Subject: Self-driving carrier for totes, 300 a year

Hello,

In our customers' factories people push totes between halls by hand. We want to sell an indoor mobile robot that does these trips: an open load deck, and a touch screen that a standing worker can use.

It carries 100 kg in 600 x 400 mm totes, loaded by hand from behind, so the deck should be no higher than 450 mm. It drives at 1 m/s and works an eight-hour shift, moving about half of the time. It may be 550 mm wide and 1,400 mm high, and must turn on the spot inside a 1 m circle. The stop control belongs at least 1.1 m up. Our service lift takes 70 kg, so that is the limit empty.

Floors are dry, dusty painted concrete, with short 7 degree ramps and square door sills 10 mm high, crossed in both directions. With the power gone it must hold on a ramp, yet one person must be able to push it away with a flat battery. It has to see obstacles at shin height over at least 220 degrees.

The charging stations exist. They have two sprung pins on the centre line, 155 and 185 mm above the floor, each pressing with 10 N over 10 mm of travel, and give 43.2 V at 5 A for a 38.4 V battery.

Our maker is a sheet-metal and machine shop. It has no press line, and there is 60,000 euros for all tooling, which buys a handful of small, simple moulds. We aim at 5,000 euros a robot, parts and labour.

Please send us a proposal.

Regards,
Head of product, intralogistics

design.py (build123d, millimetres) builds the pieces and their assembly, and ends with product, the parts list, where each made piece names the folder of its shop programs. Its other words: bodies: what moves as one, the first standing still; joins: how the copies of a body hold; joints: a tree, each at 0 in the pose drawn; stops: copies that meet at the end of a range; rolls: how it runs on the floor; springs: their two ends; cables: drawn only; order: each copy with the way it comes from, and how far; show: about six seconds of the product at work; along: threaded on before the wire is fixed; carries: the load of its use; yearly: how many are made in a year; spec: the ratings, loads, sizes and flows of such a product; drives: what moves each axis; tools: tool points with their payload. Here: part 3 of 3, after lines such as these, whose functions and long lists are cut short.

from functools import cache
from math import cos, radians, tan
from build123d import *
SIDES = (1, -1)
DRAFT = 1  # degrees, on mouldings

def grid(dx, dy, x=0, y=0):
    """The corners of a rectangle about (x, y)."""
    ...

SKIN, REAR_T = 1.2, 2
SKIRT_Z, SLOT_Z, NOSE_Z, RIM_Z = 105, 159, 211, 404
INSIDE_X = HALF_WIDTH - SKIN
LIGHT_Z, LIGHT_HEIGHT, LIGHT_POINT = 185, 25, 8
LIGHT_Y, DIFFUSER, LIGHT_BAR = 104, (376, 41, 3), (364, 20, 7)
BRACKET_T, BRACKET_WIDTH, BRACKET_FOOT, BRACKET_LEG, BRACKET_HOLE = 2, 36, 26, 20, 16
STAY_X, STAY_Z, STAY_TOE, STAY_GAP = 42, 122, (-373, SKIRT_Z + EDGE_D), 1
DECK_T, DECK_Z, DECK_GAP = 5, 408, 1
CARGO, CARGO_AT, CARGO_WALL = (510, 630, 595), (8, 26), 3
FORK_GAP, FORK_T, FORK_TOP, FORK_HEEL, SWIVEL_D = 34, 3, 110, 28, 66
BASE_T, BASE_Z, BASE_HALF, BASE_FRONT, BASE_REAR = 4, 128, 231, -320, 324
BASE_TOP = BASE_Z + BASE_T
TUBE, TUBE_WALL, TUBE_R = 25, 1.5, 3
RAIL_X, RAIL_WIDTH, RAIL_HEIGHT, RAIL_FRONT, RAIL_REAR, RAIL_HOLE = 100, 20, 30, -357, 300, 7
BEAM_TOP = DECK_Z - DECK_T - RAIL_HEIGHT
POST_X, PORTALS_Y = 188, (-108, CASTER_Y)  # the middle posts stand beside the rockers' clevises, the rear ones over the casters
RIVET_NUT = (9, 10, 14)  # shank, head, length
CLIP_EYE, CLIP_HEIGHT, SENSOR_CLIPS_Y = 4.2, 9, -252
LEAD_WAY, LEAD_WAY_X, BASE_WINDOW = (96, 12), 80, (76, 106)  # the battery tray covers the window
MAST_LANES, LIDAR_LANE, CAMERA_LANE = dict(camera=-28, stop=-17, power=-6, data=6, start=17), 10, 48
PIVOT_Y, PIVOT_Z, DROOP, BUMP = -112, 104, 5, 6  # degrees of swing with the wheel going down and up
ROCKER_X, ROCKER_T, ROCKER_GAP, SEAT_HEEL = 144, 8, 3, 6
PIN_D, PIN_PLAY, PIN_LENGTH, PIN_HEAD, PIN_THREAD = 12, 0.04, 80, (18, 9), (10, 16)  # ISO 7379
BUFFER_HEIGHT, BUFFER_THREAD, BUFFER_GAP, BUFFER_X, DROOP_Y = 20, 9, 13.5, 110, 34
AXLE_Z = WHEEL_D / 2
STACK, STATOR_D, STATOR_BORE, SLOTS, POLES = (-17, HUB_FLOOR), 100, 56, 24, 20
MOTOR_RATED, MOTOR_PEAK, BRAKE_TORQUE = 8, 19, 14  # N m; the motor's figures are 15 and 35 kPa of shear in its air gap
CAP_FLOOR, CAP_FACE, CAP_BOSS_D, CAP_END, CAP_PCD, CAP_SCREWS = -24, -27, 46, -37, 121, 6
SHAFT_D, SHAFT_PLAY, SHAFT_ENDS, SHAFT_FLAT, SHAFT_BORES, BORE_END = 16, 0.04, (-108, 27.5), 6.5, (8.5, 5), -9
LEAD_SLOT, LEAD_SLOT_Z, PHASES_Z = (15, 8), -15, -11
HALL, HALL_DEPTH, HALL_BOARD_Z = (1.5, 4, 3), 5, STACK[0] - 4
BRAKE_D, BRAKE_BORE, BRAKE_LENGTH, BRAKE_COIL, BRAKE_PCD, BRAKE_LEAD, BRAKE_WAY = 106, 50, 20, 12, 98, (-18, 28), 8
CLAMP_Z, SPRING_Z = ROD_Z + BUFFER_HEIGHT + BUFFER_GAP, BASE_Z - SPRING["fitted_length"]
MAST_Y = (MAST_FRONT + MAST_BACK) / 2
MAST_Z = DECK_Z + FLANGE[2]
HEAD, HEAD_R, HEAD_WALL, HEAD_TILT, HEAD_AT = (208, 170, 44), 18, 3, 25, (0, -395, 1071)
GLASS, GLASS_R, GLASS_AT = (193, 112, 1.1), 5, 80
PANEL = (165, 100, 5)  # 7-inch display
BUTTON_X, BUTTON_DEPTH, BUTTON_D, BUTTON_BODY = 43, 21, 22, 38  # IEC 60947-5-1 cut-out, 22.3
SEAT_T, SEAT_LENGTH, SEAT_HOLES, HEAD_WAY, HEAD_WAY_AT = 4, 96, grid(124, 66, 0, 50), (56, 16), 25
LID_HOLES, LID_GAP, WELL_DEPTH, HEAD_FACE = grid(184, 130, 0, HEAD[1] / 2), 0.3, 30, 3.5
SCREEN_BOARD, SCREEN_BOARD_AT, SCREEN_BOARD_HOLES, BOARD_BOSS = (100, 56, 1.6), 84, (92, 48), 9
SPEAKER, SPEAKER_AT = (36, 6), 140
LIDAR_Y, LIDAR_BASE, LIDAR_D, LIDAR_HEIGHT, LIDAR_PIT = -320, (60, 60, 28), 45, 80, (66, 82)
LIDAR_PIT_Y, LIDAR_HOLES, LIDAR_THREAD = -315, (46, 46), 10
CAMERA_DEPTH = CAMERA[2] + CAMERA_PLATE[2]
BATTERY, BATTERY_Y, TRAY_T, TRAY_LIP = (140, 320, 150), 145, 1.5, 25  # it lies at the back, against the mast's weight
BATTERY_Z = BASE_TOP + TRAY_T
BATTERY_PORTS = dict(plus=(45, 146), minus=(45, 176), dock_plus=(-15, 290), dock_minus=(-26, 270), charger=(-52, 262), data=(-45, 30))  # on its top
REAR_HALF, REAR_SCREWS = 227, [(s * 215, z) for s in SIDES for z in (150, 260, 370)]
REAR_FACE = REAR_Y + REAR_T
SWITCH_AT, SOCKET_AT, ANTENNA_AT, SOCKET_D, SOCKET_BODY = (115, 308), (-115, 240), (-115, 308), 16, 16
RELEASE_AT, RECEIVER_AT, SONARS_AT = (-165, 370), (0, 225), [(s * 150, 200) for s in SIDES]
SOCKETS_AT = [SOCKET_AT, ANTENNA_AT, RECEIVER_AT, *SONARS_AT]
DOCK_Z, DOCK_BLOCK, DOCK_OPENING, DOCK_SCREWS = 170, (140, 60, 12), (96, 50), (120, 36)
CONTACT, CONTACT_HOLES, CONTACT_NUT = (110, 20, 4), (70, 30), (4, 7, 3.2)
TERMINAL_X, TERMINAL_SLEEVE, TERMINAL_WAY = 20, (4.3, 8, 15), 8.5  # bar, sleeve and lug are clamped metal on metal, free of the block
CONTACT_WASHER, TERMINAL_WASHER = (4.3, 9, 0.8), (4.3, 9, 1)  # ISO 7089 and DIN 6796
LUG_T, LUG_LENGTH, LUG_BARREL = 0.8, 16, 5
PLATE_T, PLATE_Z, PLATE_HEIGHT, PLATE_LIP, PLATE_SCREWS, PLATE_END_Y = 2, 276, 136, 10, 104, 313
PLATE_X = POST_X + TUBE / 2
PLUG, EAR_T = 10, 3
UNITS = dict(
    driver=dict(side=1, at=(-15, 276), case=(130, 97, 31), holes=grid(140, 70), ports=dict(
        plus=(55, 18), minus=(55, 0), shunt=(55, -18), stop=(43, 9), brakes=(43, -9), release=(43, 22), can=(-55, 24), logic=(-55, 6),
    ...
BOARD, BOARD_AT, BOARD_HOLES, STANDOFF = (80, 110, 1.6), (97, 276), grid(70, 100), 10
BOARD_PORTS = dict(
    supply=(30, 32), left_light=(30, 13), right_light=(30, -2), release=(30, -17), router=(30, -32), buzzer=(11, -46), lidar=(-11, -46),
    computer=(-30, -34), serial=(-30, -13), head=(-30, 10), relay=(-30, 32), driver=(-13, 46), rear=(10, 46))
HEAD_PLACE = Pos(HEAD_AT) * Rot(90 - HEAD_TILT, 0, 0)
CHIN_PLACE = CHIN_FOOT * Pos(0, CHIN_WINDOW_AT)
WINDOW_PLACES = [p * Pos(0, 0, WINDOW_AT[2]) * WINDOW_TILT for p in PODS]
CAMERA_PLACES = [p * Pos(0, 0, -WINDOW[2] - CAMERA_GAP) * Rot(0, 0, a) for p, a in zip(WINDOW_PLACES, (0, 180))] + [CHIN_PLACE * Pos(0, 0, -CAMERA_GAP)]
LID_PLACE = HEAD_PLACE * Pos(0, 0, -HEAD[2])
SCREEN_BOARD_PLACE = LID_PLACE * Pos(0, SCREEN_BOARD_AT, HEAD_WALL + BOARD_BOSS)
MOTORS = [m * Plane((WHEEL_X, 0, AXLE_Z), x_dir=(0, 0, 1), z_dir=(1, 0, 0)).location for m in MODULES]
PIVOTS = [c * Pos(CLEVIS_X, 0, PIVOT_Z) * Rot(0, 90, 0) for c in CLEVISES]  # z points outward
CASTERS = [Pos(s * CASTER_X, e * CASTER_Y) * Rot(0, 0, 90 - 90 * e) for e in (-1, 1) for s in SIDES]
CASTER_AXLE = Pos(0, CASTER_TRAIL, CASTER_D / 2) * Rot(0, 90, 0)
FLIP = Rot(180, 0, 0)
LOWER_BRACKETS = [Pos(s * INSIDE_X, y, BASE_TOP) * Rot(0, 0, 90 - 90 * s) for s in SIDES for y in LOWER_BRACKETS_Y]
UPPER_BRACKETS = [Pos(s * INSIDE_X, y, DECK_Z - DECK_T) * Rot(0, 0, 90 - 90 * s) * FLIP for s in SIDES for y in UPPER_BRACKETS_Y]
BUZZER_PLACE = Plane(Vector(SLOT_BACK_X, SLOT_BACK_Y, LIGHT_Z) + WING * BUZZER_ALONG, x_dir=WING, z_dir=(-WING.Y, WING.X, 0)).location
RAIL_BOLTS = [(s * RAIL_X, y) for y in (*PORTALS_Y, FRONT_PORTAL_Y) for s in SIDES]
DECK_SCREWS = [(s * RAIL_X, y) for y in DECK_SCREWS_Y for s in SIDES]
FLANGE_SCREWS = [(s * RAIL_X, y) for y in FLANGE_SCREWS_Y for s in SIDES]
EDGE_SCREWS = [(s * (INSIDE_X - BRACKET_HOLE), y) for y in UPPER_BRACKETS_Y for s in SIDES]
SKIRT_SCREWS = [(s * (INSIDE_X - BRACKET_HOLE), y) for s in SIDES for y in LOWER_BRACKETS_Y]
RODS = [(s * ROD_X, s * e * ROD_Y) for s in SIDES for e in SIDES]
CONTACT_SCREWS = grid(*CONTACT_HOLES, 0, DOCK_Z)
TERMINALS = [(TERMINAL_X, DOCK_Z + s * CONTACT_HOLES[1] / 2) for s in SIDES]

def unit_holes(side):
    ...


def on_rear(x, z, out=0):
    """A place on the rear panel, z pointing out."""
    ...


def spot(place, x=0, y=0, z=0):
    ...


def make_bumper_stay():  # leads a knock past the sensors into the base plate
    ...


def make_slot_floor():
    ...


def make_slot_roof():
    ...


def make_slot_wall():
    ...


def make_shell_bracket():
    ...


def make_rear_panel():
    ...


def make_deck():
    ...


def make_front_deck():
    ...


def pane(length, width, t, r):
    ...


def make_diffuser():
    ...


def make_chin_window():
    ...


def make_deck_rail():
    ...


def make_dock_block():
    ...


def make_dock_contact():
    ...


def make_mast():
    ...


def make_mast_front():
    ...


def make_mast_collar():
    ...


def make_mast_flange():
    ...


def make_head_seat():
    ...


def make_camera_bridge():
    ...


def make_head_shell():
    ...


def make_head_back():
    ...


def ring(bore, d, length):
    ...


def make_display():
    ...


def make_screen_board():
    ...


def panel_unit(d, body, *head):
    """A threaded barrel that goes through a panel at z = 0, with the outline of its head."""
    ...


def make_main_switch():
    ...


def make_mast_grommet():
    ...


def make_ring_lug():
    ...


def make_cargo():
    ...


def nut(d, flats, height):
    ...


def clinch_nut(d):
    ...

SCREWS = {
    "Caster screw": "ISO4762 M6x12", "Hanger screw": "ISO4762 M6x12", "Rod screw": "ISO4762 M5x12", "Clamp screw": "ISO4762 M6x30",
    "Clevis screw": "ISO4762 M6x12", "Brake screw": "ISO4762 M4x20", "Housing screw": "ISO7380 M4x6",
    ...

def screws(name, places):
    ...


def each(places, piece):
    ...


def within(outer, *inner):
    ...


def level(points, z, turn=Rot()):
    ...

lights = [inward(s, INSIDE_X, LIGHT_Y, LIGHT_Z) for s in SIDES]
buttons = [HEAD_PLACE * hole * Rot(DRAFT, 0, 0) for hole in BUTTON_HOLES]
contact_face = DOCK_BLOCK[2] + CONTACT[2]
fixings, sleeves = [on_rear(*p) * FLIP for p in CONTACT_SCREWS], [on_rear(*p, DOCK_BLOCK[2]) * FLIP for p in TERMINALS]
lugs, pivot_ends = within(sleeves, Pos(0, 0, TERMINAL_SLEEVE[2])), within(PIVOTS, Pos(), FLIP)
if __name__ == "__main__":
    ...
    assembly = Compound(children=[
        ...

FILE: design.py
        *each([Pos(s * STAY_X, 0) for s in SIDES], make_bumper_stay()),  # Bumper stay
        Pos(0, 0, SLOT_Z - SKIN) * make_slot_floor(),  # Slot floor-1
        Pos(0, 0, NOSE_Z) * make_slot_roof(),  # Slot roof-1
        Pos() * make_slot_wall(),  # Slot wall-1
        *each(LOWER_BRACKETS + UPPER_BRACKETS, make_shell_bracket()),  # Shell bracket
        *each(within(LOWER_BRACKETS + UPPER_BRACKETS, Pos(-BRACKET_HOLE, 0, BRACKET_T)), clinch_nut(5)),  # Bracket nut
        *each([on_rear(*p, -REAR_T - SKIN) * FLIP for p in REAR_SCREWS], clinch_nut(5)),  # Rear nut
        *screws("Skirt screw", level(SKIRT_SCREWS, BASE_Z, FLIP)),  # Skirt screw
        *each(lights, make_diffuser()),  # Diffuser
        *each(within(lights, Pos(0, 0, DIFFUSER[2])), pane(*LIGHT_BAR, 2)),  # Light bar
        BUZZER_PLACE * Pos(0, 0, SKIN) * ring(0, 24, 10),  # Buzzer-1
        *each([Pos(s * RAIL_X, 0, BEAM_TOP + RAIL_HEIGHT / 2) for s in SIDES], make_deck_rail()),  # Deck rail
        Pos(0, 0, DECK_Z) * make_deck(),  # Deck-1
        Pos(0, 0, DECK_Z) * make_front_deck(),  # Front deck-1
        Pos(0, MAST_Y, DECK_Z - DECK_T) * make_mast_grommet(),  # Mast grommet-1
        *screws("Rail bolt", level(RAIL_BOLTS, DECK_Z - DECK_T)),  # Rail bolt
        *screws("Deck screw", level(DECK_SCREWS, DECK_Z)),  # Deck screw
        *screws("Edge screw", level(EDGE_SCREWS, DECK_Z)),  # Edge screw
        Pos(0, 0, MAST_Z) * make_mast_flange(),  # Mast flange-1
        *screws("Flange screw", level(FLANGE_SCREWS, MAST_Z)),  # Flange screw
        Pos(0, 0, MAST_Z) * make_mast_collar(),  # Mast collar-1
        Pos() * make_mast(),  # Mast-1
        Pos() * make_mast_front(),  # Mast front-1
        CAMERA_PLACES[2] * Pos(0, 0, -CAMERA_DEPTH) * make_camera_bridge(),  # Camera bridge-1
        CHIN_PLACE * make_chin_window(),  # Chin window-1
        LID_PLACE * make_head_seat(),  # Head seat-1
        LID_PLACE * make_head_back(),  # Head back-1
        *screws("Seat screw", within([LID_PLACE], *level(SEAT_HOLES, HEAD_WALL))),  # Seat screw
        SCREEN_BOARD_PLACE * make_screen_board(),  # Screen board-1
        *screws("Screen board screw", within([SCREEN_BOARD_PLACE], *level(grid(*SCREEN_BOARD_HOLES), SCREEN_BOARD[2]))),  # Screen board screw
        LID_PLACE * Pos(0, SPEAKER_AT, HEAD_WALL) * ring(0, *SPEAKER),  # Speaker-1
        HEAD_PLACE * make_head_shell(),  # Head shell-1
        *each(within([LID_PLACE], *level(LID_HOLES, WELL_DEPTH, FLIP)), ring(3, 4, -5)),  # Insert
        *screws("Head screw", within([LID_PLACE], *level(LID_HOLES, WELL_DEPTH - HEAD_WALL, FLIP))),  # Head screw
        HEAD_PLACE * Pos(0, GLASS_AT) * make_display(),  # Display-1
        buttons[0] * panel_unit(BUTTON_D, BUTTON_BODY, (27, 0), (27, 4), (23, 5), (23, 11), (32, 12), (32, 18), (28, 20), (16, 21)),  # Stop button-1
        buttons[1] * panel_unit(BUTTON_D, BUTTON_BODY, (26, 0), (26, 2), (22, 3), (22, 6), (29, 7), (29, 9), (20, 10)),  # Start button-1
        *each(within(buttons, Pos(0, 0, -HEAD_WALL) * FLIP) + [on_rear(*p, -REAR_T) * FLIP for p in (SWITCH_AT, RELEASE_AT)], nut(BUTTON_D, 26, 4)),  # Button nut
        Pos() * make_rear_panel(),  # Rear panel-1
        *screws("Rear screw", [on_rear(*p) for p in REAR_SCREWS]),  # Rear screw
        on_rear(*SWITCH_AT) * make_main_switch(),  # Main switch-1
        on_rear(*RELEASE_AT) * panel_unit(BUTTON_D, BUTTON_BODY, (29, 0), (29, 9), (24, 9), (24, 6)),  # Release button-1
        on_rear(*SOCKET_AT) * panel_unit(SOCKET_D, SOCKET_BODY, (20, 0), (20, 2), (16, 2), (16, 8), (13, 8), (13, 1)),  # Charge socket-1
        on_rear(*ANTENNA_AT) * panel_unit(SOCKET_D, SOCKET_BODY, (46, 0), (44, 10), (36, 14)),  # Antenna-1
        on_rear(*RECEIVER_AT) * panel_unit(SOCKET_D, SOCKET_BODY, (22, 0), (22, 3), (14, 8)),  # Dock receiver-1
        *each([on_rear(*p) for p in SONARS_AT], panel_unit(SOCKET_D, SOCKET_BODY, (22, 0), (20, 3), (15, 3), (15, 2.5))),  # Range sensor
        *each([on_rear(*p, -REAR_T) * FLIP for p in SOCKETS_AT], nut(SOCKET_D, 19, 3)),  # Socket nut
        on_rear(0, DOCK_Z) * make_dock_block(),  # Dock block-1
        *screws("Dock screw", [on_rear(*p, -REAR_T) * FLIP for p in grid(*DOCK_SCREWS, 0, DOCK_Z)]),  # Dock screw
        *each([on_rear(0, DOCK_Z + s * CONTACT_HOLES[1] / 2, contact_face) for s in SIDES], make_dock_contact()),  # Dock contact
        *screws("Contact screw", [on_rear(*p, contact_face) for p in CONTACT_SCREWS + TERMINALS]),  # Contact screw
        *each(fixings, ring(*CONTACT_WASHER)),  # Contact washer
        *each(sleeves, ring(*TERMINAL_SLEEVE)),  # Terminal sleeve
        *each(lugs, make_ring_lug()),  # Ring lug
        *each(within(lugs, Pos(0, 0, LUG_T)), ring(*TERMINAL_WASHER)),  # Terminal washer
        *each(within(fixings, Pos(0, 0, CONTACT_WASHER[2])) + within(lugs, Pos(0, 0, LUG_T + TERMINAL_WASHER[2])), nut(*CONTACT_NUT)),  # Contact nut
        Pos(*CARGO_AT, DECK_Z) * make_cargo(),  # Cargo-1
    ])


# The product
def copies(name, *numbers):
    return [f"{name}-{n}" for n in numbers]


def batch(name, count, index=1):
    """The copies of a piece that belong to the index-th of several like groups."""
    return copies(name, *range((index - 1) * count + 1, index * count + 1))


def made(name, material, finish):
    return {name: {"folder": name.lower().replace(" ", "_"), "material": material, "finish": finish}}


def bought(name, sold_as, finish, material, grams, **more):
    return {name: {"bought": sold_as, "finish": finish, "material": material, "grams": grams, **more}}


def thread(d, pitch, z0, z1, male=False, at=((0, 0),)):
    return [{"male": male, "d": d, "pitch": pitch, "from": [x, y, z0], "to": [x, y, z1]} for x, y in at]


S235, DC01, DX51D, AL6061, AL5052 = "mild steel S235", "steel DC01", "galvanised steel DX51D", "aluminium 6061-T6", "aluminium 5052-H32"
WHITE, BLACK, DARK = "white paint", "black paint", "black plastic"
CASTER = "swivel castor 100 x 28, polyurethane tread, ball races, 80 kg"
MOTOR = f"frameless outrunner motor 36 V 200 W, stack {STATOR_D} x {STACK[1] - STACK[0]}, {SLOTS} slots, {POLES} poles of N42SH, {MOTOR_RATED} N m rated, {MOTOR_PEAK} N m peak"
BRAKE = f"spring-applied brake {BRAKE_TORQUE} N m, released by 12 V 9 W"
PIECES = {name: entry for piece in (
    *[made(n, S235, BLACK) for n in ("Base plate", "Rear support", "Post", "Outrigger", "Cross beam", "Front beam", "Hanger", "Clevis", "Rocker", "Pivot sleeve", "Motor seat", "Caster seat")],
    *[made(n, DC01, WHITE) for n in ("Shell", "Bumper", "Bumper stay", "Slot floor", "Slot roof", "Slot wall", "Shell bracket", "Mast", "Mast front", "Mast collar")],
    *[made(n, S235, WHITE) for n in ("Deck rim", "Bumper edge", "Mast flange", "Head seat", "Camera bridge")],
    *[made(n, DX51D, "zinc steel") for n in ("Battery tray", "Battery strap", "Pod bracket")],
    *[made(n, "ABS", "white plastic") for n in ("Head shell", "Head back", "Camera pod")],
    *[made(n, AL6061, "black anodised") for n in ("Shaft clamp", "Wheel hub", "Hub cap")],
    *[made(n, AL6061, "aluminium") for n in ("Deck rail", "Stator carrier")],
    *[made(n, "acrylic", DARK) for n in ("Bumper window", "Chin window")],  # black, clear to infrared
    *[made(n, AL5052, "#68696b paint") for n in ("Deck", "Front deck")],
    made("Rear panel", AL5052, WHITE),
    *[made(n, "ABS", DARK) for n in ("Wheel housing", "Caster housing")],
    *[made(n, AL5052, "aluminium") for n in ("Sensor plate", "Drive plate", "Computer plate")],
    made("Diffuser", "acrylic", "#d4f1f9 plastic"),
    made("Motor shaft", "steel C45", "blackened steel"),
    made("Guide rod", "stainless steel 303", "stainless steel"),
    made("Spring", "spring steel", "#b9b11e paint"),
    made("Tyre", "rubber NR", "black rubber"),
    made("Battery pad", "foam", "black foam"),
    made("Dock block", "PA6-GF30 V0", DARK),
    made("Dock contact", "copper", "nickel"),
    made("Control board", "FR4", "green plastic"),
    *[{n: {"bought": standard, "finish": "zinc steel" if n in ("Flange screw", "Rear screw", "Head screw", "Contact screw") else "blackened steel"}} for n, standard in SCREWS.items()],
    *[{n: {"bought": standard}} for n, standard in {
        "Base nut": "CLINCH M6", "Caster nut": "CLINCH M6", "Bracket nut": "CLINCH M5", "Rear nut": "CLINCH M5", "Unit nut": "CLINCH M4", "Standoff": "STANDOFF M3x10", "Insert": "INSERT M3x5",
        "Pivot nut": "ISO7040 M10", "Pivot washer": "ISO7089 M10", "Plate dowel": "ISO2338 5x22", "Lidar dowel": "ISO2338 3x20",
        "Contact nut": "ISO4032 M4", "Contact washer": "ISO7089 M4", "Encoder magnet": "MAGNET 6x2.5", "Hub bearing inner ring": "BEARING 6002", "Hub bearing outer ring": "BEARING 6002",
        "Cap bearing inner ring": "BEARING 6003", "Cap bearing outer ring": "BEARING 6003"}.items()],  # all 2RS C3; seals and balls are left out
    {"Rod nut": {"bought": "ISO4032 M6", "finish": "blackened steel"}},
    bought("Rivet nut", "blind rivet nut M6, thin head", "zinc steel", S235, 4, threads=thread(6, 1, 0, -RIVET_NUT[2])),
    bought("Plate spacer", "press-in spacer for M6, 14 x 12, knurled shank", "zinc steel", S235, 12),
    bought("Lidar spacer", "press-in spacer for M3, 7 x 12, knurled shank", "zinc steel", S235, 3),
    bought("Pivot pin", "shoulder screw ISO 7379 12 x 80, M10, hardened and ground", "blackened steel", "alloy steel 42CrMo4", 97, threads=thread(PIN_THREAD[0], 1.5, 0, -PIN_THREAD[1], True)),
    bought("Pivot bush", "flanged bush ISO 3547 12 x 14 x 12, PTFE-lined, runs dry", "bronze", "phosphor bronze", 5),
    bought("Pivot shim", "shim washers DIN 988 12 x 18, in steps of 0.1", "steel", "spring steel", 1.7),  # each pack as one ring
    bought("Terminal sleeve", "brass spacer 8 x 4.3 x 15, nickel-plated", "nickel", "brass C360", 4.6),
    bought("Terminal washer", "conical spring washer DIN 6796 M4", "zinc steel", "spring steel", 0.4),  # drawn pressed flat
    bought("Cable clip", "self-adhesive saddle with cable tie", DARK, "PA6", 0.6),
    bought("Lead grommet", "slit rubber cable entry 96 x 12, four leads", "black rubber", "rubber", 9),
    bought("Mast grommet", "oval rubber grommet 90 x 24", "black rubber", "rubber", 8),
    bought("Brake grommet", "rubber sleeve grommet 8 x 3", "black rubber", "rubber", 0.5),
    bought("Cable boot", "adhesive-lined shrink boot 16 to 8", "black rubber", "rubber", 2),
    bought("Ring lug", "crimp ring lug M4, 1.5 mm2", "nickel", "copper", 1),
    bought("Key", "parallel key DIN 6885 A 5x5x18", "steel", "steel C45", 3),
    bought("Caster plate", CASTER, BLACK, S235, 170),
    bought("Caster fork", CASTER, BLACK, S235, 250),
    bought("Caster wheel", CASTER, "#2c2c2e plastic", "PA6", 200),  # core and tread as one
    bought("Stator", MOTOR, "copper", "electrical steel M270-35A", 1300),
    bought("Rotor", MOTOR, "steel", S235, 480),
    bought("Brake", BRAKE, BLACK, S235, 900),
    bought("Brake disc", BRAKE, DARK, "phenolic laminate", 30),
    bought("Hall board", "Hall sensor board 5 V, three sensors and a thermistor", "green plastic", "FR4", 4),
    bought("Encoder", "magnetic shaft-end encoder 5 V, 1024 lines", "green plastic", "FR4", 3),
    bought("Droop buffer", "rubber buffer 25 x 20, type E, M6, 70 Shore A", "black rubber", "rubber", 19, threads=thread(6, 1, 0, BUFFER_THREAD)),
    bought("Bump buffer", "rubber buffer 20 x 20, type E, M6", "black rubber", "rubber", 12, threads=thread(6, 1, 0, BUFFER_THREAD)),
    bought("Battery", "LiFePO4 battery pack 38.4 V 25 Ah with protection board (BMS), thermistor, charge gauge, RS-485 port and switched charge ports", "#2a5caa plastic", "ABS", 9000),
    bought("Lidar", "lidar sensor 905 nm, 270 degrees, 25 m, 12 V 4 W", DARK, "PC", 180, threads=thread(3, 0.5, 0, LIDAR_THREAD, at=grid(*LIDAR_HOLES))),
    bought("Depth camera", "depth camera 79 x 63 degrees, USB 5 V 2 W", DARK, AL6061, 45),
    bought("Motor driver", "two-channel servo driver 24 to 48 V, 15 A rated, 30 A peak, CAN, separate logic supply, two brake outputs with a forced-release input", "#3a3d42 paint", AL6061, 430),
    bought("Contactor", "DC contactor 48 V 50 A with precharge and mirror contact, coil 12 V 3 W", DARK, "PBT-GF30 V0", 160),
    bought("Safety relay", "two-channel safety relay 12 V 2 W, instant and 0.5 s delayed contacts, monitored reset, with rail clip", "yellow plastic", "PA6 V0", 180),
    bought("DIN rail", "top-hat rail EN 60715 35 x 7.5", "zinc steel", DX51D, 32),
    bought("Breaker", "DC circuit breaker 60 V 25 A with rail clip", "light grey plastic", "PBT-GF30 V0", 110),
    bought("Terminal block", "two-pole distribution block 63 A with rail clip", "grey plastic", "PA6 V0", 90),
    bought("Fuse holder", "fuse holder with 10 x 38 fuse 32 A and rail clip", "light grey plastic", "PBT-GF30 V0", 60),
    bought("Shunt regulator", "shunt regulator, clamps at 46 V", "aluminium", AL6061, 80),
    bought("Computer", "fanless navigation computer 12 V 15 W", "#3a3d42 paint", AL6061, 550),
    bought("Converter", "DC-DC converter 36 V to 12 V 10 A", "aluminium", AL6061, 210),
    bought("Router", "Wi-Fi router 12 V 3 W", DARK, "ABS", 120),
    bought("Release supply", "backup supply 12 V 2 A with NiMH cells 0.8 Ah, charger and output fuse", DARK, "ABS V0", 190),
    bought("Light bar", "blue LED light bar 12 V 3 W", "white plastic", "PC", 50),
    bought("Buzzer", "piezo buzzer 12 V", DARK, "ABS", 6),
    bought("Display", "7-inch touch display 1024 x 600, 5 V 2 W", "#0b0b0d plastic", "glass", 210),
    bought("Screen board", "tablet computer board 12 V 4 W", "green plastic", "FR4", 45),
    bought("Speaker", "speaker 36 mm 8 ohm", DARK, "ABS", 12),
    bought("Stop button", "emergency stop switch 22 mm, latching, 2 NC", "#c0182c plastic", "PA6", 35, threads=thread(BUTTON_D, 1, 0, 1 - BUTTON_BODY, True)),
    bought("Start button", "push-button switch 22 mm, 1 NO", "#22b884 plastic", "PA6", 28, threads=thread(BUTTON_D, 1, 0, 1 - BUTTON_BODY, True)),
    bought("Release button", "shrouded push-button switch 22 mm, momentary, 1 NO, 6 A", "yellow plastic", "PA6", 28, threads=thread(BUTTON_D, 1, 0, 1 - BUTTON_BODY, True)),
    bought("Main switch", "rotary battery switch 22 mm, 48 V 40 A", "#c0182c plastic", "PA6", 55, threads=thread(BUTTON_D, 1, 0, 1 - BUTTON_BODY, True)),
    bought("Button nut", "panel nut M22 x 1", "nickel", "brass C360", 6, threads=thread(BUTTON_D, 1, 0, 4)),
    bought("Charge socket", "panel socket GX16, four pins, 5 A", "nickel", "zinc", 12, threads=thread(SOCKET_D, 1, 0, 1 - SOCKET_BODY, True)),
    bought("Antenna", "Wi-Fi puck antenna, M16 stud", DARK, "ABS", 35, threads=thread(SOCKET_D, 1, 0, 1 - SOCKET_BODY, True)),
    bought("Dock receiver", "infrared docking receiver 12 V, M16 barrel", DARK, "PC", 10, threads=thread(SOCKET_D, 1, 0, 1 - SOCKET_BODY, True)),
    bought("Range sensor", "ultrasonic range sensor 12 V, 0.03 to 1.3 m, M16 barrel", DARK, "PBT-GF30", 15, threads=thread(SOCKET_D, 1, 0, 1 - SOCKET_BODY, True)),
    bought("Socket nut", "panel nut M16 x 1", "nickel", "brass C360", 3, threads=thread(SOCKET_D, 1, 0, 3)),
    bought("Cargo", "carton for the 100 kg payload", "#dcdcdc paint", "card", 1200, prop=True),  # drawn empty; its load stands under "carries"
) for name, entry in piece.items()}

DRIVE_SIDES = {1: "left", 2: "right"}
CORNERS = {1: "front left", 2: "front right", 3: "rear left", 4: "rear right"}
ON_ROCKER = ("Rocker", "Pivot sleeve", "Motor seat", "Caster seat", "Shaft clamp", "Brake", "Motor shaft", "Key", "Stator carrier", "Stator", "Hall board", "Encoder",
             "Brake grommet", "Cable boot", "Hub bearing inner ring", "Cap bearing inner ring")
ON_WHEEL = ("Wheel hub", "Rotor", "Encoder magnet", "Tyre", "Hub cap", "Brake disc", "Hub bearing outer ring", "Cap bearing outer ring")
UNIT_NUMBERS = {s: [n for n, hole in enumerate(unit_holes(1) + unit_holes(-1), 1) if UNITS[hole[2]]["side"] == s] for s in SIDES}
SENSOR_INSERTS = batch("Plate spacer", 4) + batch("Lidar spacer", 4) + batch("Plate dowel", 2) + batch("Lidar dowel", 2)
PLATES = {1: "Drive plate-1", -1: "Computer plate-1"}

BODIES, JOINTS = {"chassis": ["Base plate-1"]}, []
JOINS = [
    *[[post, "Base plate-1", "weld"] for post in batch("Post", 6)],  # MIG fillets
    ["Rear support-1", "Base plate-1", "weld"],
    *[[f"Outrigger-{n}", other, "weld"] for n in DRIVE_SIDES for other in ("Base plate-1", f"Post-{n}")],
    *[[post, top, "weld"] for n, top in enumerate(("Cross beam-1", "Cross beam-2", "Front beam-1"), 1) for post in batch("Post", 2, n)],
    *[[one, top, "crimp"] for n, top in enumerate(("Cross beam-1", "Cross beam-2", "Front beam-1"), 1) for one in batch("Rivet nut", 2, n)],
    *[[one, "Base plate-1", "press"] for one in batch("Base nut", 32)],
    *[[one, f"Post-{n}", "crimp"] for n in range(1, 5) for one in batch("Rivet nut", 2, n + 3)],
    *[[one, on, "glue"] for one, on in zip(batch("Cable clip", 13), 4 * ["Base plate-1"] + copies("Cross beam", 1, 1, 2, 2) + 5 * ["Front beam-1"])],
    *[[one, "Base plate-1", "glue"] for one in batch("Lead grommet", 2)],
    *[[one, "Sensor plate-1", "press"] for one in SENSOR_INSERTS],
    *[[one, other, "weld"] for one in batch("Bumper stay", 2) for other in ("Bumper-1", "Bumper edge-1", "Slot floor-1")],
    ["Mast grommet-1", "Front deck-1", "glue"],
    *[[f"{a}-1", f"{b}-1", "weld"] for a, b in (  # TIG, ground flush where it shows; the head seat is welded from inside the mast
        ("Deck rim", "Shell"), ("Bumper", "Shell"), ("Bumper edge", "Bumper"), ("Slot floor", "Bumper"), ("Slot roof", "Shell"), ("Slot wall", "Slot floor"), ("Slot wall", "Slot roof"),
        ("Mast front", "Mast"), ("Head seat", "Mast"), ("Camera bridge", "Mast"), ("Mast", "Mast flange"), ("Mast collar", "Mast flange"), ("Mast collar", "Mast"))],
    *[[one, "Bumper-1" if n in (1, 3) else "Shell-1", "weld"] for n, one in enumerate(batch("Shell bracket", 8), 1)],  # spot welds
    *[[f"Bracket nut-{n}", f"Shell bracket-{n}", "press"] for n in range(1, 9)],
    *[[one, "Shell-1", "press"] for one in batch("Rear nut", 6)],
    *[[one, PLATES[s], "press"] for s in SIDES for one in copies("Unit nut", *UNIT_NUMBERS[s])],
    *[[one, "Computer plate-1", "press"] for one in batch("Standoff", 4)],
    *[[one, "Head shell-1", "press"] for one in batch("Insert", 4)],  # knurled, and melted in with a hot tip
    *[[f"{name}-1", "DIN rail-1", "snap"] for name in ("Breaker", "Terminal block", "Fuse holder", "Safety relay")],
    *[[f"{a}-1", f"{b}-1", "glue"] for a, b in (("Display", "Head shell"), ("Speaker", "Head back"), ("Chin window", "Mast front"), ("Buzzer", "Slot wall"))],  # acrylic tape, whose thickness is left out
    ["Cargo-1", "Deck-1", "rests"],
]
for n, side in DRIVE_SIDES.items():
    BODIES[f"{side} rocker"] = ([f"{name}-{n}" for name in ON_ROCKER] + batch("Pivot bush", 2, n) + batch("Clamp screw", 4, n) + batch("Brake screw", 3, n)
                                + [f"Caster plate-{n}"] + batch("Caster nut", 4, n) + batch("Caster screw", 4, n))
    BODIES[f"{side} wheel"] = [f"{name}-{n}" for name in ON_WHEEL] + batch("Cap screw", CAP_SCREWS, n)
    JOINTS += [
        {"name": f"{side} suspension", "type": "hinge", "on": "chassis", "moves": f"{side} rocker", "at": spot(PIVOTS[n - 1]), "axis": [1, 0, 0], "range": [-DROOP, BUMP]},
        {"name": f"{side} drive", "type": "hinge", "on": f"{side} rocker", "moves": f"{side} wheel", "at": spot(MOTORS[n - 1]), "axis": [1, 0, 0]}]
    JOINS += [[f"{a}-{n}", f"{b}-{n}", how] for a, b, how in (
        ("Pivot sleeve", "Rocker", "weld"), ("Motor seat", "Rocker", "weld"), ("Caster seat", "Rocker", "weld"),  # MIG fillets, in a jig; none under the motor seat
        ("Stator carrier", "Motor shaft", "press"), ("Stator", "Stator carrier", "press"), ("Hall board", "Stator", "glue"), ("Encoder", "Motor shaft", "glue"),
        ("Hub bearing outer ring", "Wheel hub", "press"), ("Cap bearing outer ring", "Hub cap", "press"),
        ("Rotor", "Wheel hub", "glue"), ("Encoder magnet", "Wheel hub", "glue"), ("Tyre", "Wheel hub", "overmould"),
        ("Cable boot", "Motor shaft", "glue"), ("Brake grommet", "Rocker", "glue"), ("Battery pad", "Battery strap", "glue"), ("Light bar", "Diffuser", "glue"))]
    JOINS += [[f"Diffuser-{n}", "Shell-1", "glue"],  # elastic foam tape 0.5 thick lets the acrylic grow along the steel; its thickness is left out
              [f"Bumper window-{n}", f"Camera pod-{n}", "glue"],
              *[[one, f"Pivot sleeve-{n}", "press"] for one in batch("Pivot bush", 2, n)], *[[one, f"Caster seat-{n}", "press"] for one in batch("Caster nut", 4, n)]]
for (n, corner), carrier in zip(CORNERS.items(), ("left rocker", "right rocker", "chassis", "chassis")):
    BODIES[f"{corner} fork"], BODIES[f"{corner} caster"] = [f"Caster fork-{n}"], [f"Caster wheel-{n}"]
    JOINTS += [
        {"name": f"{corner} swivel", "type": "hinge", "on": carrier, "moves": f"{corner} fork", "at": spot(CASTERS[n - 1], z=FORK_TOP), "axis": [0, 0, 1]},
        {"name": f"{corner} roll", "type": "hinge", "on": f"{corner} fork", "moves": f"{corner} caster", "at": spot(CASTERS[n - 1] * CASTER_AXLE), "axis": [1, 0, 0]}]


# Order of assembly
# For service, boards, power parts and the battery's straps are reached through the deck, and the battery then goes out at the rear.
# Each hanger, drive module and caster and the sensor plate come off from below.
UP, DOWN, AHEAD, BEHIND = Vector(0, 0, 1), Vector(0, 0, -1), Vector(0, -1, 0), Vector(0, 1, 0)
SCREEN_WAY, CHIN_WAY, BUTTON_WAY = Plane(HEAD_PLACE).z_dir, Plane(CHIN_PLACE).z_dir, Plane(HEAD_PLACE * Rot(DRAFT, 0, 0)).y_dir


def put(names, way=None, travel=40):
    step = {"put": [names] if isinstance(names, str) else names}
    return step if way is None else {**step, "from": way, "travel": travel}


def group(name, *steps):
    return {"group": name, "steps": list(steps)}


def hub_motor(n):
    """Each bearing is pressed into hub or cap by its outer ring. The hub is let on to the shaft in a guided fixture, against the magnets' pull."""
    side, out = DRIVE_SIDES[n], Plane(MOTORS[n - 1]).z_dir
    return group(
        f"{side} motor", put(f"Motor shaft-{n}"), put(f"Key-{n}", UP),
        group(f"{side} stator", put(f"Stator carrier-{n}"), put(f"Stator-{n}", -out), put(f"Hall board-{n}", -out)), put(f"@{side} stator", out, 60), put(f"Encoder-{n}", out),
        group(f"{side} cap", put(f"Hub cap-{n}"), put([f"Cap bearing {part} ring-{n}" for part in ("inner", "outer")], out)), put(f"@{side} cap", -out, 100),
        group(f"{side} hub", put(f"Wheel hub-{n}"), {"put": [f"Tyre-{n}"], "in_place": "poured"}, put(f"Encoder magnet-{n}", -out, 70),
              put([f"Hub bearing {part} ring-{n}" for part in ("inner", "outer")], -out, 70), put(f"Rotor-{n}", -out, 70)),
        put(f"@{side} hub", out, 70), put(batch("Cap screw", CAP_SCREWS, n), -out))


def drive_module(n):
    side, out = DRIVE_SIDES[n], Plane(MOTORS[n - 1]).z_dir
    return [
        group(f"{side} drive module", put(f"Rocker-{n}"), put([f"Pivot sleeve-{n}", f"Motor seat-{n}"], -out), put(f"Caster seat-{n}", AHEAD, 90),
              put(batch("Caster nut", 4, n), UP), put(f"Pivot bush-{2 * n - 1}", out), put(f"Pivot bush-{2 * n}", -out),
              put(f"Clevis-{n}", UP, 100), put(batch("Pivot shim", 2, n), DOWN), put(f"Pivot shim-{4 + n}", out),
              put(f"Pivot pin-{n}", out, 110), put(f"Pivot washer-{n}", -out), put(f"Pivot nut-{n}", -out),
              put(f"Brake grommet-{n}", -out, 70), put([f"Brake-{n}", f"Brake disc-{n}"], out), put(batch("Brake screw", 3, n), out), hub_motor(n), put(f"@{side} motor", out, 100),
              put(f"Shaft clamp-{n}", DOWN, 60), put(batch("Clamp screw", 4, n), DOWN, 50), put(f"Cable boot-{n}", -out), put(batch("Spring", 2, n), UP, 60)),
        put(f"@{side} drive module", DOWN, 190), put(batch("Clevis screw", 4, n), DOWN, 130),
        group(f"{side} hanger", put(f"Hanger-{n}"), put(f"Droop buffer-{n}", UP, 100), put(f"Droop buffer screw-{n}", DOWN)),
        put(f"@{side} hanger", DOWN, 130), put(batch("Hanger screw", 4, n) + batch("Rod nut", 2, n), DOWN, 130)]


def camera_pod(n):
    side, out = DRIVE_SIDES[n], Plane(WINDOW_PLACES[n - 1]).z_dir
    return [group(f"{side} pod", put(f"Camera pod-{n}"), put(f"Bumper window-{n}", out), put(f"Depth camera-{n}", -out, 70),
                  put(f"Pod bracket-{n}", -out), put(batch("Pod camera screw", 2, n), -out, 70)),
            put(f"@{side} pod", UP, 60), put(batch("Pod screw", 2, n), UP)]


def side_electronics(side, name, *steps):
    inside, numbers = Vector(-side, 0, 0), UNIT_NUMBERS[side]
    first, *rest = steps
    return [group(name, put(PLATES[side]), put(copies("Unit nut", *numbers) + (batch("Standoff", 4) if side < 0 else []), -inside), put(first, inside),
                  put(copies("Unit screw", *numbers), inside, 70), *[put(names, inside, 80) for names in rest]),
            put(f"@{name}", -inside, 120), put(batch("Plate screw", 4, SIDES.index(side) + 1), -inside)]


ORDER = [
    put("Base plate-1"), put(batch("Base nut", 4, 8), DOWN), put(batch("Base nut", 28), UP), put("Rear support-1", DOWN),
    put(batch("Post", 6), UP), put(batch("Outrigger", 2), UP), put(["Cross beam-1", "Cross beam-2", "Front beam-1"], UP), put(batch("Rivet nut", 6), UP),
    put(copies("Rivet nut", 7, 8, 11, 12), [1, 0, 0]), put(copies("Rivet nut", 9, 10, 13, 14), [-1, 0, 0]),
    put(copies("Cable clip", *range(1, 5), *range(9, 14)), UP), put(batch("Cable clip", 4, 2), DOWN),
    put(batch("Guide rod", 4) + batch("Bump buffer", 2), DOWN), put(batch("Rod screw", 4) + batch("Bump buffer screw", 2), UP),
    *drive_module(1), *drive_module(2), put(batch("Lead grommet", 2) + batch("Wheel housing", 2), UP, 260), put(batch("Caster housing", 2), UP, 60), put(batch("Housing screw", 8), UP),
    *side_electronics(1, "drive electronics", ["Motor driver-1", *batch("Contactor", 2), "DIN rail-1", "Shunt regulator-1"],
                      "Terminal block-1", ["Breaker-1", "Fuse holder-1"], "Safety relay-1"),
    *side_electronics(-1, "computing electronics", ["Computer-1", "Converter-1", "Router-1", "Release supply-1"], "Control board-1", batch("Board screw", 4)),
    group("body", put("Shell-1"), put(copies("Shell bracket", 5, 6), [-1, 0, 0]), put(copies("Shell bracket", 7, 8), [1, 0, 0]),
          put(batch("Bracket nut", 4, 2), DOWN, 60), put(batch("Rear nut", 6), AHEAD),
          {"put": ["Slot roof-1"], "path": [[0, 230, 0], [0, 0, -130]]}, put("Slot wall-1", AHEAD, 300),
          put("Shell bracket-2", [-1, 0, 0]), put("Shell bracket-4", [1, 0, 0]), put(copies("Bracket nut", 2, 4), UP, 60),
          group("bumper", put("Bumper-1"), put("Shell bracket-1", [-1, 0, 0]), put("Shell bracket-3", [1, 0, 0]),
                put(copies("Bracket nut", 1, 3), UP, 60), put("Slot floor-1", BEHIND, 300), put(batch("Bumper stay", 2), DOWN, 60), put("Bumper edge-1", DOWN)),
          put("@bumper", AHEAD, 300), put("Deck rim-1", UP),
          *[put(f"{name}-{n}", [-s, 0, 0]) for n, s in enumerate(SIDES, 1) for name in ("Diffuser", "Light bar")], put("Buzzer-1", Plane(BUZZER_PLACE).z_dir)),
    put("@body", UP, 300), put(batch("Skirt screw", 4), DOWN),
    group("front sensors", put("Sensor plate-1"), put(SENSOR_INSERTS, UP), *camera_pod(1), *camera_pod(2), put("Lidar-1", UP), put(batch("Lidar screw", 4), DOWN)),
    {"put": ["@front sensors"], "path": [[0, 0, -5.3], [0, 4, 0], [0, 0, -105]]}, put(batch("Sensor plate screw", 4), DOWN),
    *[put([f"Caster {part}-{n}" for part in ("plate", "fork", "wheel")], DOWN) for n in CORNERS], put(batch("Caster screw", 16), DOWN, 14),
    put(batch("Deck rail", 2), UP), put(batch("Rail bolt", 6), UP, 60),
    group("front deck", put("Front deck-1"), put("Mast grommet-1", DOWN)), put("@front deck", UP), put(batch("Deck screw", 2) + batch("Edge screw", 2), UP),

    group("mast", put("Mast-1"), put("Head seat-1", SCREEN_WAY, 80), put("Camera bridge-1", CHIN_WAY, 60), put("Mast front-1", AHEAD, 60),
          put("Mast collar-1", DOWN, 60), put("Mast flange-1", DOWN), put("Depth camera-3", CHIN_WAY), put(batch("Chin camera screw", 2), CHIN_WAY), put("Chin window-1", CHIN_WAY)),
    put("@mast", UP), put(batch("Flange screw", 4), UP),
    put("Head back-1", SCREEN_WAY, 60), put(batch("Seat screw", 4), SCREEN_WAY), put(["Screen board-1", "Speaker-1"], SCREEN_WAY), put(batch("Screen board screw", 4), SCREEN_WAY),
    group("head", put("Head shell-1"), put(batch("Insert", 4), -SCREEN_WAY), put(["Stop button-1", "Start button-1"], BUTTON_WAY, 50),
          put(batch("Button nut", 2), -BUTTON_WAY), put("Display-1", SCREEN_WAY)),
    put("@head", SCREEN_WAY, 70), put(batch("Head screw", 4), -SCREEN_WAY),
    {"put": ["Battery tray-1"], "path": [[0, 0, 60], [0, 500, 0]]}, {"put": ["Battery-1"], "path": [[0, 0, 20], [0, 500, 0]]},
    *[step for n in (1, 2) for step in (
        group(f"strap {n}", put(f"Battery strap-{n}"), put(f"Battery pad-{n}", DOWN, 170)),
        {"put": [f"@strap {n}"], "path": [[0, 0, 40], [0, 500, 0]]}, put(batch("Strap screw", 2, n), UP))],
    group("rear", put("Rear panel-1"), put(["Main switch-1", "Release button-1", "Charge socket-1", "Antenna-1", "Dock receiver-1", *batch("Range sensor", 2)], BEHIND, 50),
          put(batch("Button nut", 2, 2) + batch("Socket nut", len(SOCKETS_AT)), AHEAD, 50),
          put("Dock block-1", BEHIND), put(batch("Dock screw", 4), AHEAD), put(batch("Dock contact", 2), BEHIND), put(batch("Contact screw", 6), BEHIND),
          put(batch("Contact washer", 4) + batch("Terminal sleeve", 2), AHEAD), put(batch("Ring lug", 2), AHEAD), put(batch("Terminal washer", 2), AHEAD), put(batch("Contact nut", 6), AHEAD)),
    put("@rear", BEHIND, 60), put(batch("Rear screw", 6), BEHIND),
    put("Deck-1", UP), put(copies("Deck screw", *range(3, 9)) + batch("Edge screw", 2, 2), UP), put("Cargo-1", BEHIND, 700),
]


# Wiring. Each lead has a service loop besides the run that is drawn
def cable(d, colour, *corners, ends_on=None):
    """A cable along straight runs, bent at 3.5 diameters; with ends_on = (body, n) its last n points ride on that body."""
    points = [Vector(c) for c in corners]
    ways = [(b - a).normalized() for a, b in zip(points, points[1:])]
    run = [(points[0], ways[0])]
    for corner, before, after in zip(points[1:], ways, ways[1:]):
        lead = 3.5 * d * tan(radians(before.get_angle(after)) / 2)
        run += [(corner - before * lead, before), (corner + after * lead, after)]
    run.append((points[-1], ways[-1]))
    body, riding = ends_on or ("chassis", 0)
    return {"d": d, "finish": f"{colour} rubber", "through": [[body if k >= len(run) - riding else "chassis", p, way] for k, (p, way) in enumerate(run)]}


def port(name):
    """Where a lead leaves its plug: "unit.socket"."""
    unit, socket = name.split(".")
    if unit == "battery":
        return Vector(*BATTERY_PORTS[socket], BATTERY_Z + BATTERY[2] + PLUG)
    if unit == "board":
        return Vector(STANDOFF + BOARD[2] - PLATE_X - PLATE_T, *BOARD_AT) + Vector(0, *BOARD_PORTS[socket])
    case = UNITS[unit]
    return Vector(case["side"] * (PLATE_X - case["case"][2] - PLUG), *case["at"]) + Vector(0, *case["ports"][socket])


def leave(name, lane):
    """From a plug on a side plate straight out to the lane at this x."""
    return [port(name), Vector(lane, port(name).Y, port(name).Z)]


def enter(name, lane):
    return leave(name, lane)[::-1]


def patch(d, colour, a, b, lane, *via):
    return cable(d, colour, *leave(a, lane), *[(lane, y, z) for y, z in via], *enter(b, lane))


def down_mast(x):
    """Down the mast, through the deck and over the cross beams."""
    return [(x, MAST_Y + 5, BEAM_TOP + CLIP_HEIGHT), (x, PORTALS_Y[0] + 40 + x, BEAM_TOP + CLIP_HEIGHT)]


def under_beam(n):
    """From left to right under a cross beam, clear of the battery's way out."""
    return [(s * 70, PORTALS_Y[n], BEAM_TOP - TUBE - CLIP_HEIGHT) for s in SIDES]


def from_head(x, depth):
    inside = spot(HEAD_PLACE, x, HEAD_WAY_AT, -depth)
    return [inside, inside + SCREEN_WAY * ((MAST_Y + 5 - inside.Y) / SCREEN_WAY.Y), *down_mast(x)]


def motor_cables(n):
    side, s, motor = DRIVE_SIDES[n], SIDES[n - 1], MOTORS[n - 1]
    lane, terminal, body = s * LEAD_WAY_X, (STATOR_BORE / 2 - 6, 0, PHASES_Z), f"{side} rocker"

    def lead(d, colour, socket, *inside):
        start = leave(f"driver.{side}_{socket}", lane)
        return cable(d, colour, *start, (lane, start[1].Y, 108), *[spot(motor, *p) for p in inside], ends_on=(body, 2 * len(inside) - 2))

    y, hall_z = -3 * s, HALL_BOARD_Z - 1.1
    start, coil = leave(f"driver.{side}_brake", lane), Vector(s * (ROCKER_X + ROCKER_T), BRAKE_LEAD[0], AXLE_Z + BRAKE_LEAD[1])
    return [
        cable(2.5, "black", *start, (lane, start[1].Y, coil.Z), (s * 45, start[1].Y, coil.Z), (s * 45, coil.Y, coil.Z), coil, ends_on=(body, 2)),
        lead(4, "black", "motor", (1.8, 0, -152), (1.8, 0, terminal[2]), terminal),
        lead(2.5, "black", "encoder", (-2, 0, -156), (-2, 0, -24), (0, 0, -12), (0, 0, SHAFT_ENDS[1])),
        lead(2, "black", "hall", (-0.3, y, -142), (-0.3, y, LEAD_SLOT_Z), (14, y, LEAD_SLOT_Z), (21, y, hall_z), (35, y, hall_z))]


def camera_lead(n, reach):
    return [spot(CAMERA_PLACES[n], x, 0, -CAMERA_DEPTH - 6.5) for x in (-PLUG, -reach)]


def bumper_camera_lead(n):
    x, z = SIDES[n] * CAMERA_LANE, BASE_TOP + CLIP_HEIGHT
    return [*camera_lead(n, 70), (x, -328, 146), (x, SENSOR_CLIPS_Y - 20, z), (x, SENSOR_CLIPS_Y + 20, z)]


def button_lead(n):
    s, lane = -SIDES[n], MAST_LANES[("stop", "start")[n]]
    return [spot(HEAD_PLACE, x, y, -BUTTON_DEPTH) for x, y in ((s * BUTTON_X, HEAD[1] - BUTTON_BODY), (s * BUTTON_X, 100), (lane, 55))] + from_head(lane, BUTTON_DEPTH)


def screen_lead(x):
    return [spot(SCREEN_BOARD_PLACE, x, -SCREEN_BOARD[1] / 2 - PLUG, 4.6), *from_head(x, HEAD[2] - HEAD_WALL - BOARD_BOSS - 4.6)]


def battery_lead(socket, z):
    return [port(f"battery.{socket}"), Vector(*BATTERY_PORTS[socket], z)]


def rear_end(x, z, depth, straight=25):
    return [spot(on_rear(x, z, -depth - straight)), spot(on_rear(x, z, -depth))]


def lidar_lead(x):
    return [(x, LIDAR_Y + LIDAR_BASE[1] / 2 + PLUG, BASE_TOP + CLIP_HEIGHT), (x, x / 2 - 165, BASE_TOP + CLIP_HEIGHT)]


LIGHT_X, LUG_Y = INSIDE_X - DIFFUSER[2] - LIGHT_BAR[2], REAR_FACE + DOCK_BLOCK[2] - TERMINAL_SLEEVE[2] - (LUG_T + LUG_BARREL) / 2
SCREEN_SOCKET_Y, DISPLAY_Z = SCREEN_BOARD[1] / 2 - PLUG, HEAD[2] - HEAD_WALL - BOARD_BOSS - GLASS[2] - PANEL[2]
# Rails
#   38.4 V, 32 A: battery, fuse, main switch, terminal block, converter; 4 mm2 throughout.
#   43.2 V, 5 A charge: dock contacts or socket, straight to the battery's own ports, which stay dead until a charger is found.
#   38.4 V drive, 25 A: block, breaker, two contactors in series, motor driver (2 x 12 A peak); the shunt regulator takes what the motors give back.
#   12 V, 10 A: converter, control board (8 A at its inlet, 5.9 A drawn), and from there, each behind its own fast fuse: computer (2.5 A); router, lidar, screen board,
#   each light bar, buzzer, rear sensors, release supply and the driver's logic (1 A); safety relay (3 A), whose delayed contacts feed both contactor coils and the brake outputs.
#   12 V reserve, 2 A: the release supply's own cells, through the release button to the driver's forced-release input, which diodes join straight to both brake outputs.
#   5 V: computer to the three cameras (USB), driver's logic to Hall boards and encoders, screen board to display and speaker. 3.3 V: on the control board.
# Loads and inputs
#   Each motor: one driver channel, and three cables through the hollow shaft: phases, Hall sensors with thermistor, encoder.
#   Each brake: one brake output of the driver, which drops it at rest, on a fault and when the drive rail fails. 2 x 14 N m are 1.8 times what 160 kg ask on 7 degrees.
#   Release button: frees both brakes only while it is held, also after a stop or fault, switched off or with a flat battery; the reserve lasts half an hour.
#   Lidar and screen board: Ethernet to the router. Driver: CAN to the computer. Inertial sensor: on the control board, serial to the computer.
#   Battery: RS-485 to the computer, with charge, current, temperature and which port has a charger.
#   Dock receiver, both rear range sensors and the charge socket's pilot pins: the control board's rear plug. A charger's plug bridges the pilot, which bars driving.
#   Stop button: one contact to each channel of the safety relay. Its instant contact opens the driver's stop input, and the driver brakes under power;
#   0.5 s later both contactors open and the brakes close, whatever the driver does. Computers and encoders stay on.
#   Start button: the relay's reset, in series with the contactors' mirror contacts, so a welded one bars the restart. All these are on the relay's own coded plugs.
CABLES = [
    cable(4, "red", *battery_lead("plus", port("fuse.line").Z), port("fuse.line")),
    cable(4, "red", *leave("fuse.load", 78), (78, 232, 244), *rear_end(SWITCH_AT[0] - 5, SWITCH_AT[1], BUTTON_BODY)),
    cable(4, "red", rear_end(SWITCH_AT[0] + 5, SWITCH_AT[1], BUTTON_BODY)[1], *enter("block.plus_in", SWITCH_AT[0] + 5)),
    patch(4, "red", "block.plus_drive", "breaker.line", 126),
    patch(4, "red", "breaker.load", "contactor1.line", 126),
    patch(4, "red", "contactor1.load", "contactor2.line", 130),
    patch(4, "red", "contactor2.load", "driver.plus", 126),
    cable(4, "black", *battery_lead("minus", 308), (86, BATTERY_PORTS["minus"][1], 308), *enter("block.minus_in", 86)),
    patch(4, "black", "block.minus_drive", "driver.minus", 112),
    cable(4, "red", *leave("block.plus_logic", 112), (80, 190, 322), (-70, 204, 322), port("converter.plus")),
    cable(4, "black", *leave("block.minus_logic", 96), (96, 198, 314), (-70, 204, 314), *enter("converter.minus", -130)),
    patch(4, "black", "driver.shunt", "shunt.lead", 132, (62, 214), (250, 214)),
    *[cable(3, colour, *battery_lead(socket, 306), (BATTERY_PORTS[socket][0], LUG_Y, 306), (BATTERY_PORTS[socket][0], LUG_Y, z), (x - LUG_LENGTH, LUG_Y, z))
      for socket, colour, (x, z) in zip(("dock_plus", "dock_minus"), ("red", "black"), TERMINALS)],
    cable(5, "black", *battery_lead("charger", 316), (-100, 268, 316), *rear_end(*SOCKET_AT, SOCKET_BODY)),
    *motor_cables(1), *motor_cables(2),
    cable(3, "grey", *leave("driver.can", 100), *under_beam(0), *enter("computer.can", -100)),
    cable(3, "black", *leave("driver.logic", 92), (92, -55, 328), (-100, 20, 328), *enter("board.driver", -100)),
    cable(4, "yellow", *leave("relay.supply", 85), (60, 219, 331), (-108, 150, 331), *enter("board.relay", -108)),
    patch(3, "yellow", "relay.contactor1", "contactor1.control", 120, (170, 268)),
    patch(3, "yellow", "relay.contactor2", "contactor2.control", 104, (150, 292)),
    patch(3, "yellow", "relay.driver", "driver.stop", 104, (70, 226)),
    patch(3, "yellow", "relay.brakes", "driver.brakes", 98, (70, 222)),
    patch(2.5, "black", "board.release", "release.supply", -120, (190, 275)),
    cable(3, "yellow", *leave("release.button", -140), (-140, 282, 345), *rear_end(*RELEASE_AT, BUTTON_BODY, 14)),
    cable(3, "yellow", *leave("release.out", -128), (-124, PORTALS_Y[1], 339), *under_beam(1)[::-1], (92, 225, 339), (92, 70, 339), *enter("driver.release", 92)),
    cable(3, "grey", *battery_lead("data", 306), *enter("computer.battery", -125)),
    *[cable(2.5, "grey", *leave("board.rear", lane), *via, *rear_end(*at, SOCKET_BODY, 10)) for at, lane, via in (
        (SONARS_AT[0], -90, [(-60, 107, 300), (40, 275, 300), (84, 290, 300), (84, 300, 200)]), (SONARS_AT[1], -146, [(-146, 114, 200)]),
        (RECEIVER_AT, -84, [(-84, 114, 225), (-84, 308, 225)]), ((SOCKET_AT[0] - 4, SOCKET_AT[1]), -112, [(-112, 170, 240), (-119, 240, 240)]))],
    patch(4, "red", "converter.out", "board.supply", -140),
    patch(4, "black", "board.computer", "computer.power", -134),
    patch(3, "grey", "board.serial", "computer.serial", -136),
    patch(3, "black", "board.router", "router.power", -150),
    patch(4, "blue", "computer.lan", "router.computer", -126, (150, 282)),
    cable(2.5, "black", *leave("router.antenna", -108), *rear_end(*ANTENNA_AT, SOCKET_BODY)),
    cable(3, "black", *lidar_lead(-LIDAR_LANE), (-112, -165, 144), (-112, -165, 200), (-112, 86, 200), *enter("board.lidar", -112)),
    cable(4, "blue", *lidar_lead(LIDAR_LANE), (-104, -158, 144), (-104, -158, 192), (-104, 190, 192), *enter("router.lidar", -104)),
    cable(3, "black", *bumper_camera_lead(0), (40, -160, 152), (-120, -150, 160), (-120, -150, 258), *enter("computer.left_camera", -120)),
    cable(3, "black", *bumper_camera_lead(1), (-44, -140, 151), (-130, -140, 151), (-130, -140, 240), *enter("computer.right_camera", -130)),
    cable(3, "black", *camera_lead(2, -MAST_LANES["camera"]), (MAST_LANES["camera"], MAST_Y + 5, 1010), *down_mast(MAST_LANES["camera"]),
          (-110, -70, 350), *enter("computer.head_camera", -110)),
    cable(3, "yellow", *button_lead(0), (20, 70, 335), (80, 165, 330), *enter("relay.stop", 110)),
    cable(3, "grey", *button_lead(1), (28, 70, 346), (70, 190, 332), *enter("relay.start", 100)),
    cable(4, "black", *screen_lead(MAST_LANES["power"]), (-80, 50, 340), *enter("board.head", -85)),
    cable(0.5, "orange", *[spot(SCREEN_BOARD_PLACE, -4, y, z) for y, z in ((SCREEN_SOCKET_Y, 4.6), (32, 4.6), (32, 18), (-20, 18), (-20, DISPLAY_Z))]),  # flat cable
    cable(1.6, "red", *[spot(SCREEN_BOARD_PLACE, 8, y, z) for y, z in ((SCREEN_SOCKET_Y, 4.6), (46, 4.6), (46, SPEAKER[1] - BOARD_BOSS))]),
    cable(4, "blue", *screen_lead(MAST_LANES["data"]), (-20, 70, 335), (-95, 190, 305), *enter("router.head", -95)),
    cable(2.5, "grey", (LIGHT_X, 275, LIGHT_Z), (76, 275, LIGHT_Z), (76, 240, 328), (-76, 232, 328), (-76, 160, 296), *enter("board.left_light", -78)),
    cable(2.5, "grey", (-LIGHT_X, 140, LIGHT_Z), (-140, 140, LIGHT_Z), (-140, 140, 255), *enter("board.right_light", -140)),
    cable(2, "grey", spot(BUZZER_PLACE, z=SKIN + 10), spot(BUZZER_PLACE, z=24), (110, -152, 205), (-92, -152, 205), (-92, 108, 205), *enter("board.buzzer", -92)),
]

PAYLOAD = 100
product = {
    "name": "Material handling mobile robot, 100 kg",
    "yearly": 300,
    "pieces": PIECES,
    "bodies": BODIES,
    "joins": JOINS,
    "joints": JOINTS,
    # The travel ends just after the rubber buffers touch; they give a few millimetres more
    "stops": [{"joint": f"{side} suspension", "at": at, "between": [f"{a}-{n}", f"{b}-{n}"]}
              for n, side in DRIVE_SIDES.items() for at, a, b in ((BUMP, "Motor seat", "Bump buffer"), (-DROOP, "Shaft clamp", "Droop buffer"))],
    "springs": [{"copy": f"Spring-{k}", "from": ["chassis", [x, y, BASE_Z]], "to": ["left rocker" if x > 0 else "right rocker", [x, y, SPRING_Z]]} for k, (x, y) in enumerate(RODS, 1)],
    "drives": [{"joint": f"{side} drive", "by": [f"Stator-{n}", f"Rotor-{n}"], "rated": MOTOR_RATED, "peak": MOTOR_PEAK, "speed": 720, "brake": True} for n, side in DRIVE_SIDES.items()],  # 1 m/s
    # It also steers, and turns on the spot, by the difference between its two drives
    "rolls": {"along": [0, -1, 0], "wheels": [[f"{side} drive", f"Tyre-{n}"] for n, side in DRIVE_SIDES.items()] + [[f"{corner} roll", f"Caster wheel-{n}"] for n, corner in CORNERS.items()]},
    "tools": [{"on": "Deck-1", "at": [0, CARGO_AT[1], DECK_Z], "payload_kg": PAYLOAD}],
    "carries": [{"on": ["Deck-1"], "newtons": 9.81 * PAYLOAD}],
    "cables": CABLES,
    "order": ORDER,
    "show": [
        {"light": True, "seconds": 0.4},
        {"move": {"roll": 300, "front left swivel": 180, "front right swivel": -180}, "seconds": 1.2},
        {"move": {"roll": 900}, "seconds": 1.6},
        {"move": {"roll": 600, "front left swivel": 0, "front right swivel": 0, "rear left swivel": 180, "rear right swivel": -180}, "seconds": 1.4},
        {"move": {"roll": 0}, "seconds": 1.4},
    ],
    "spec": {"size": [None, None, 1240], "grams": 52000, "volts": 38.4, "run_hours": 8},
}
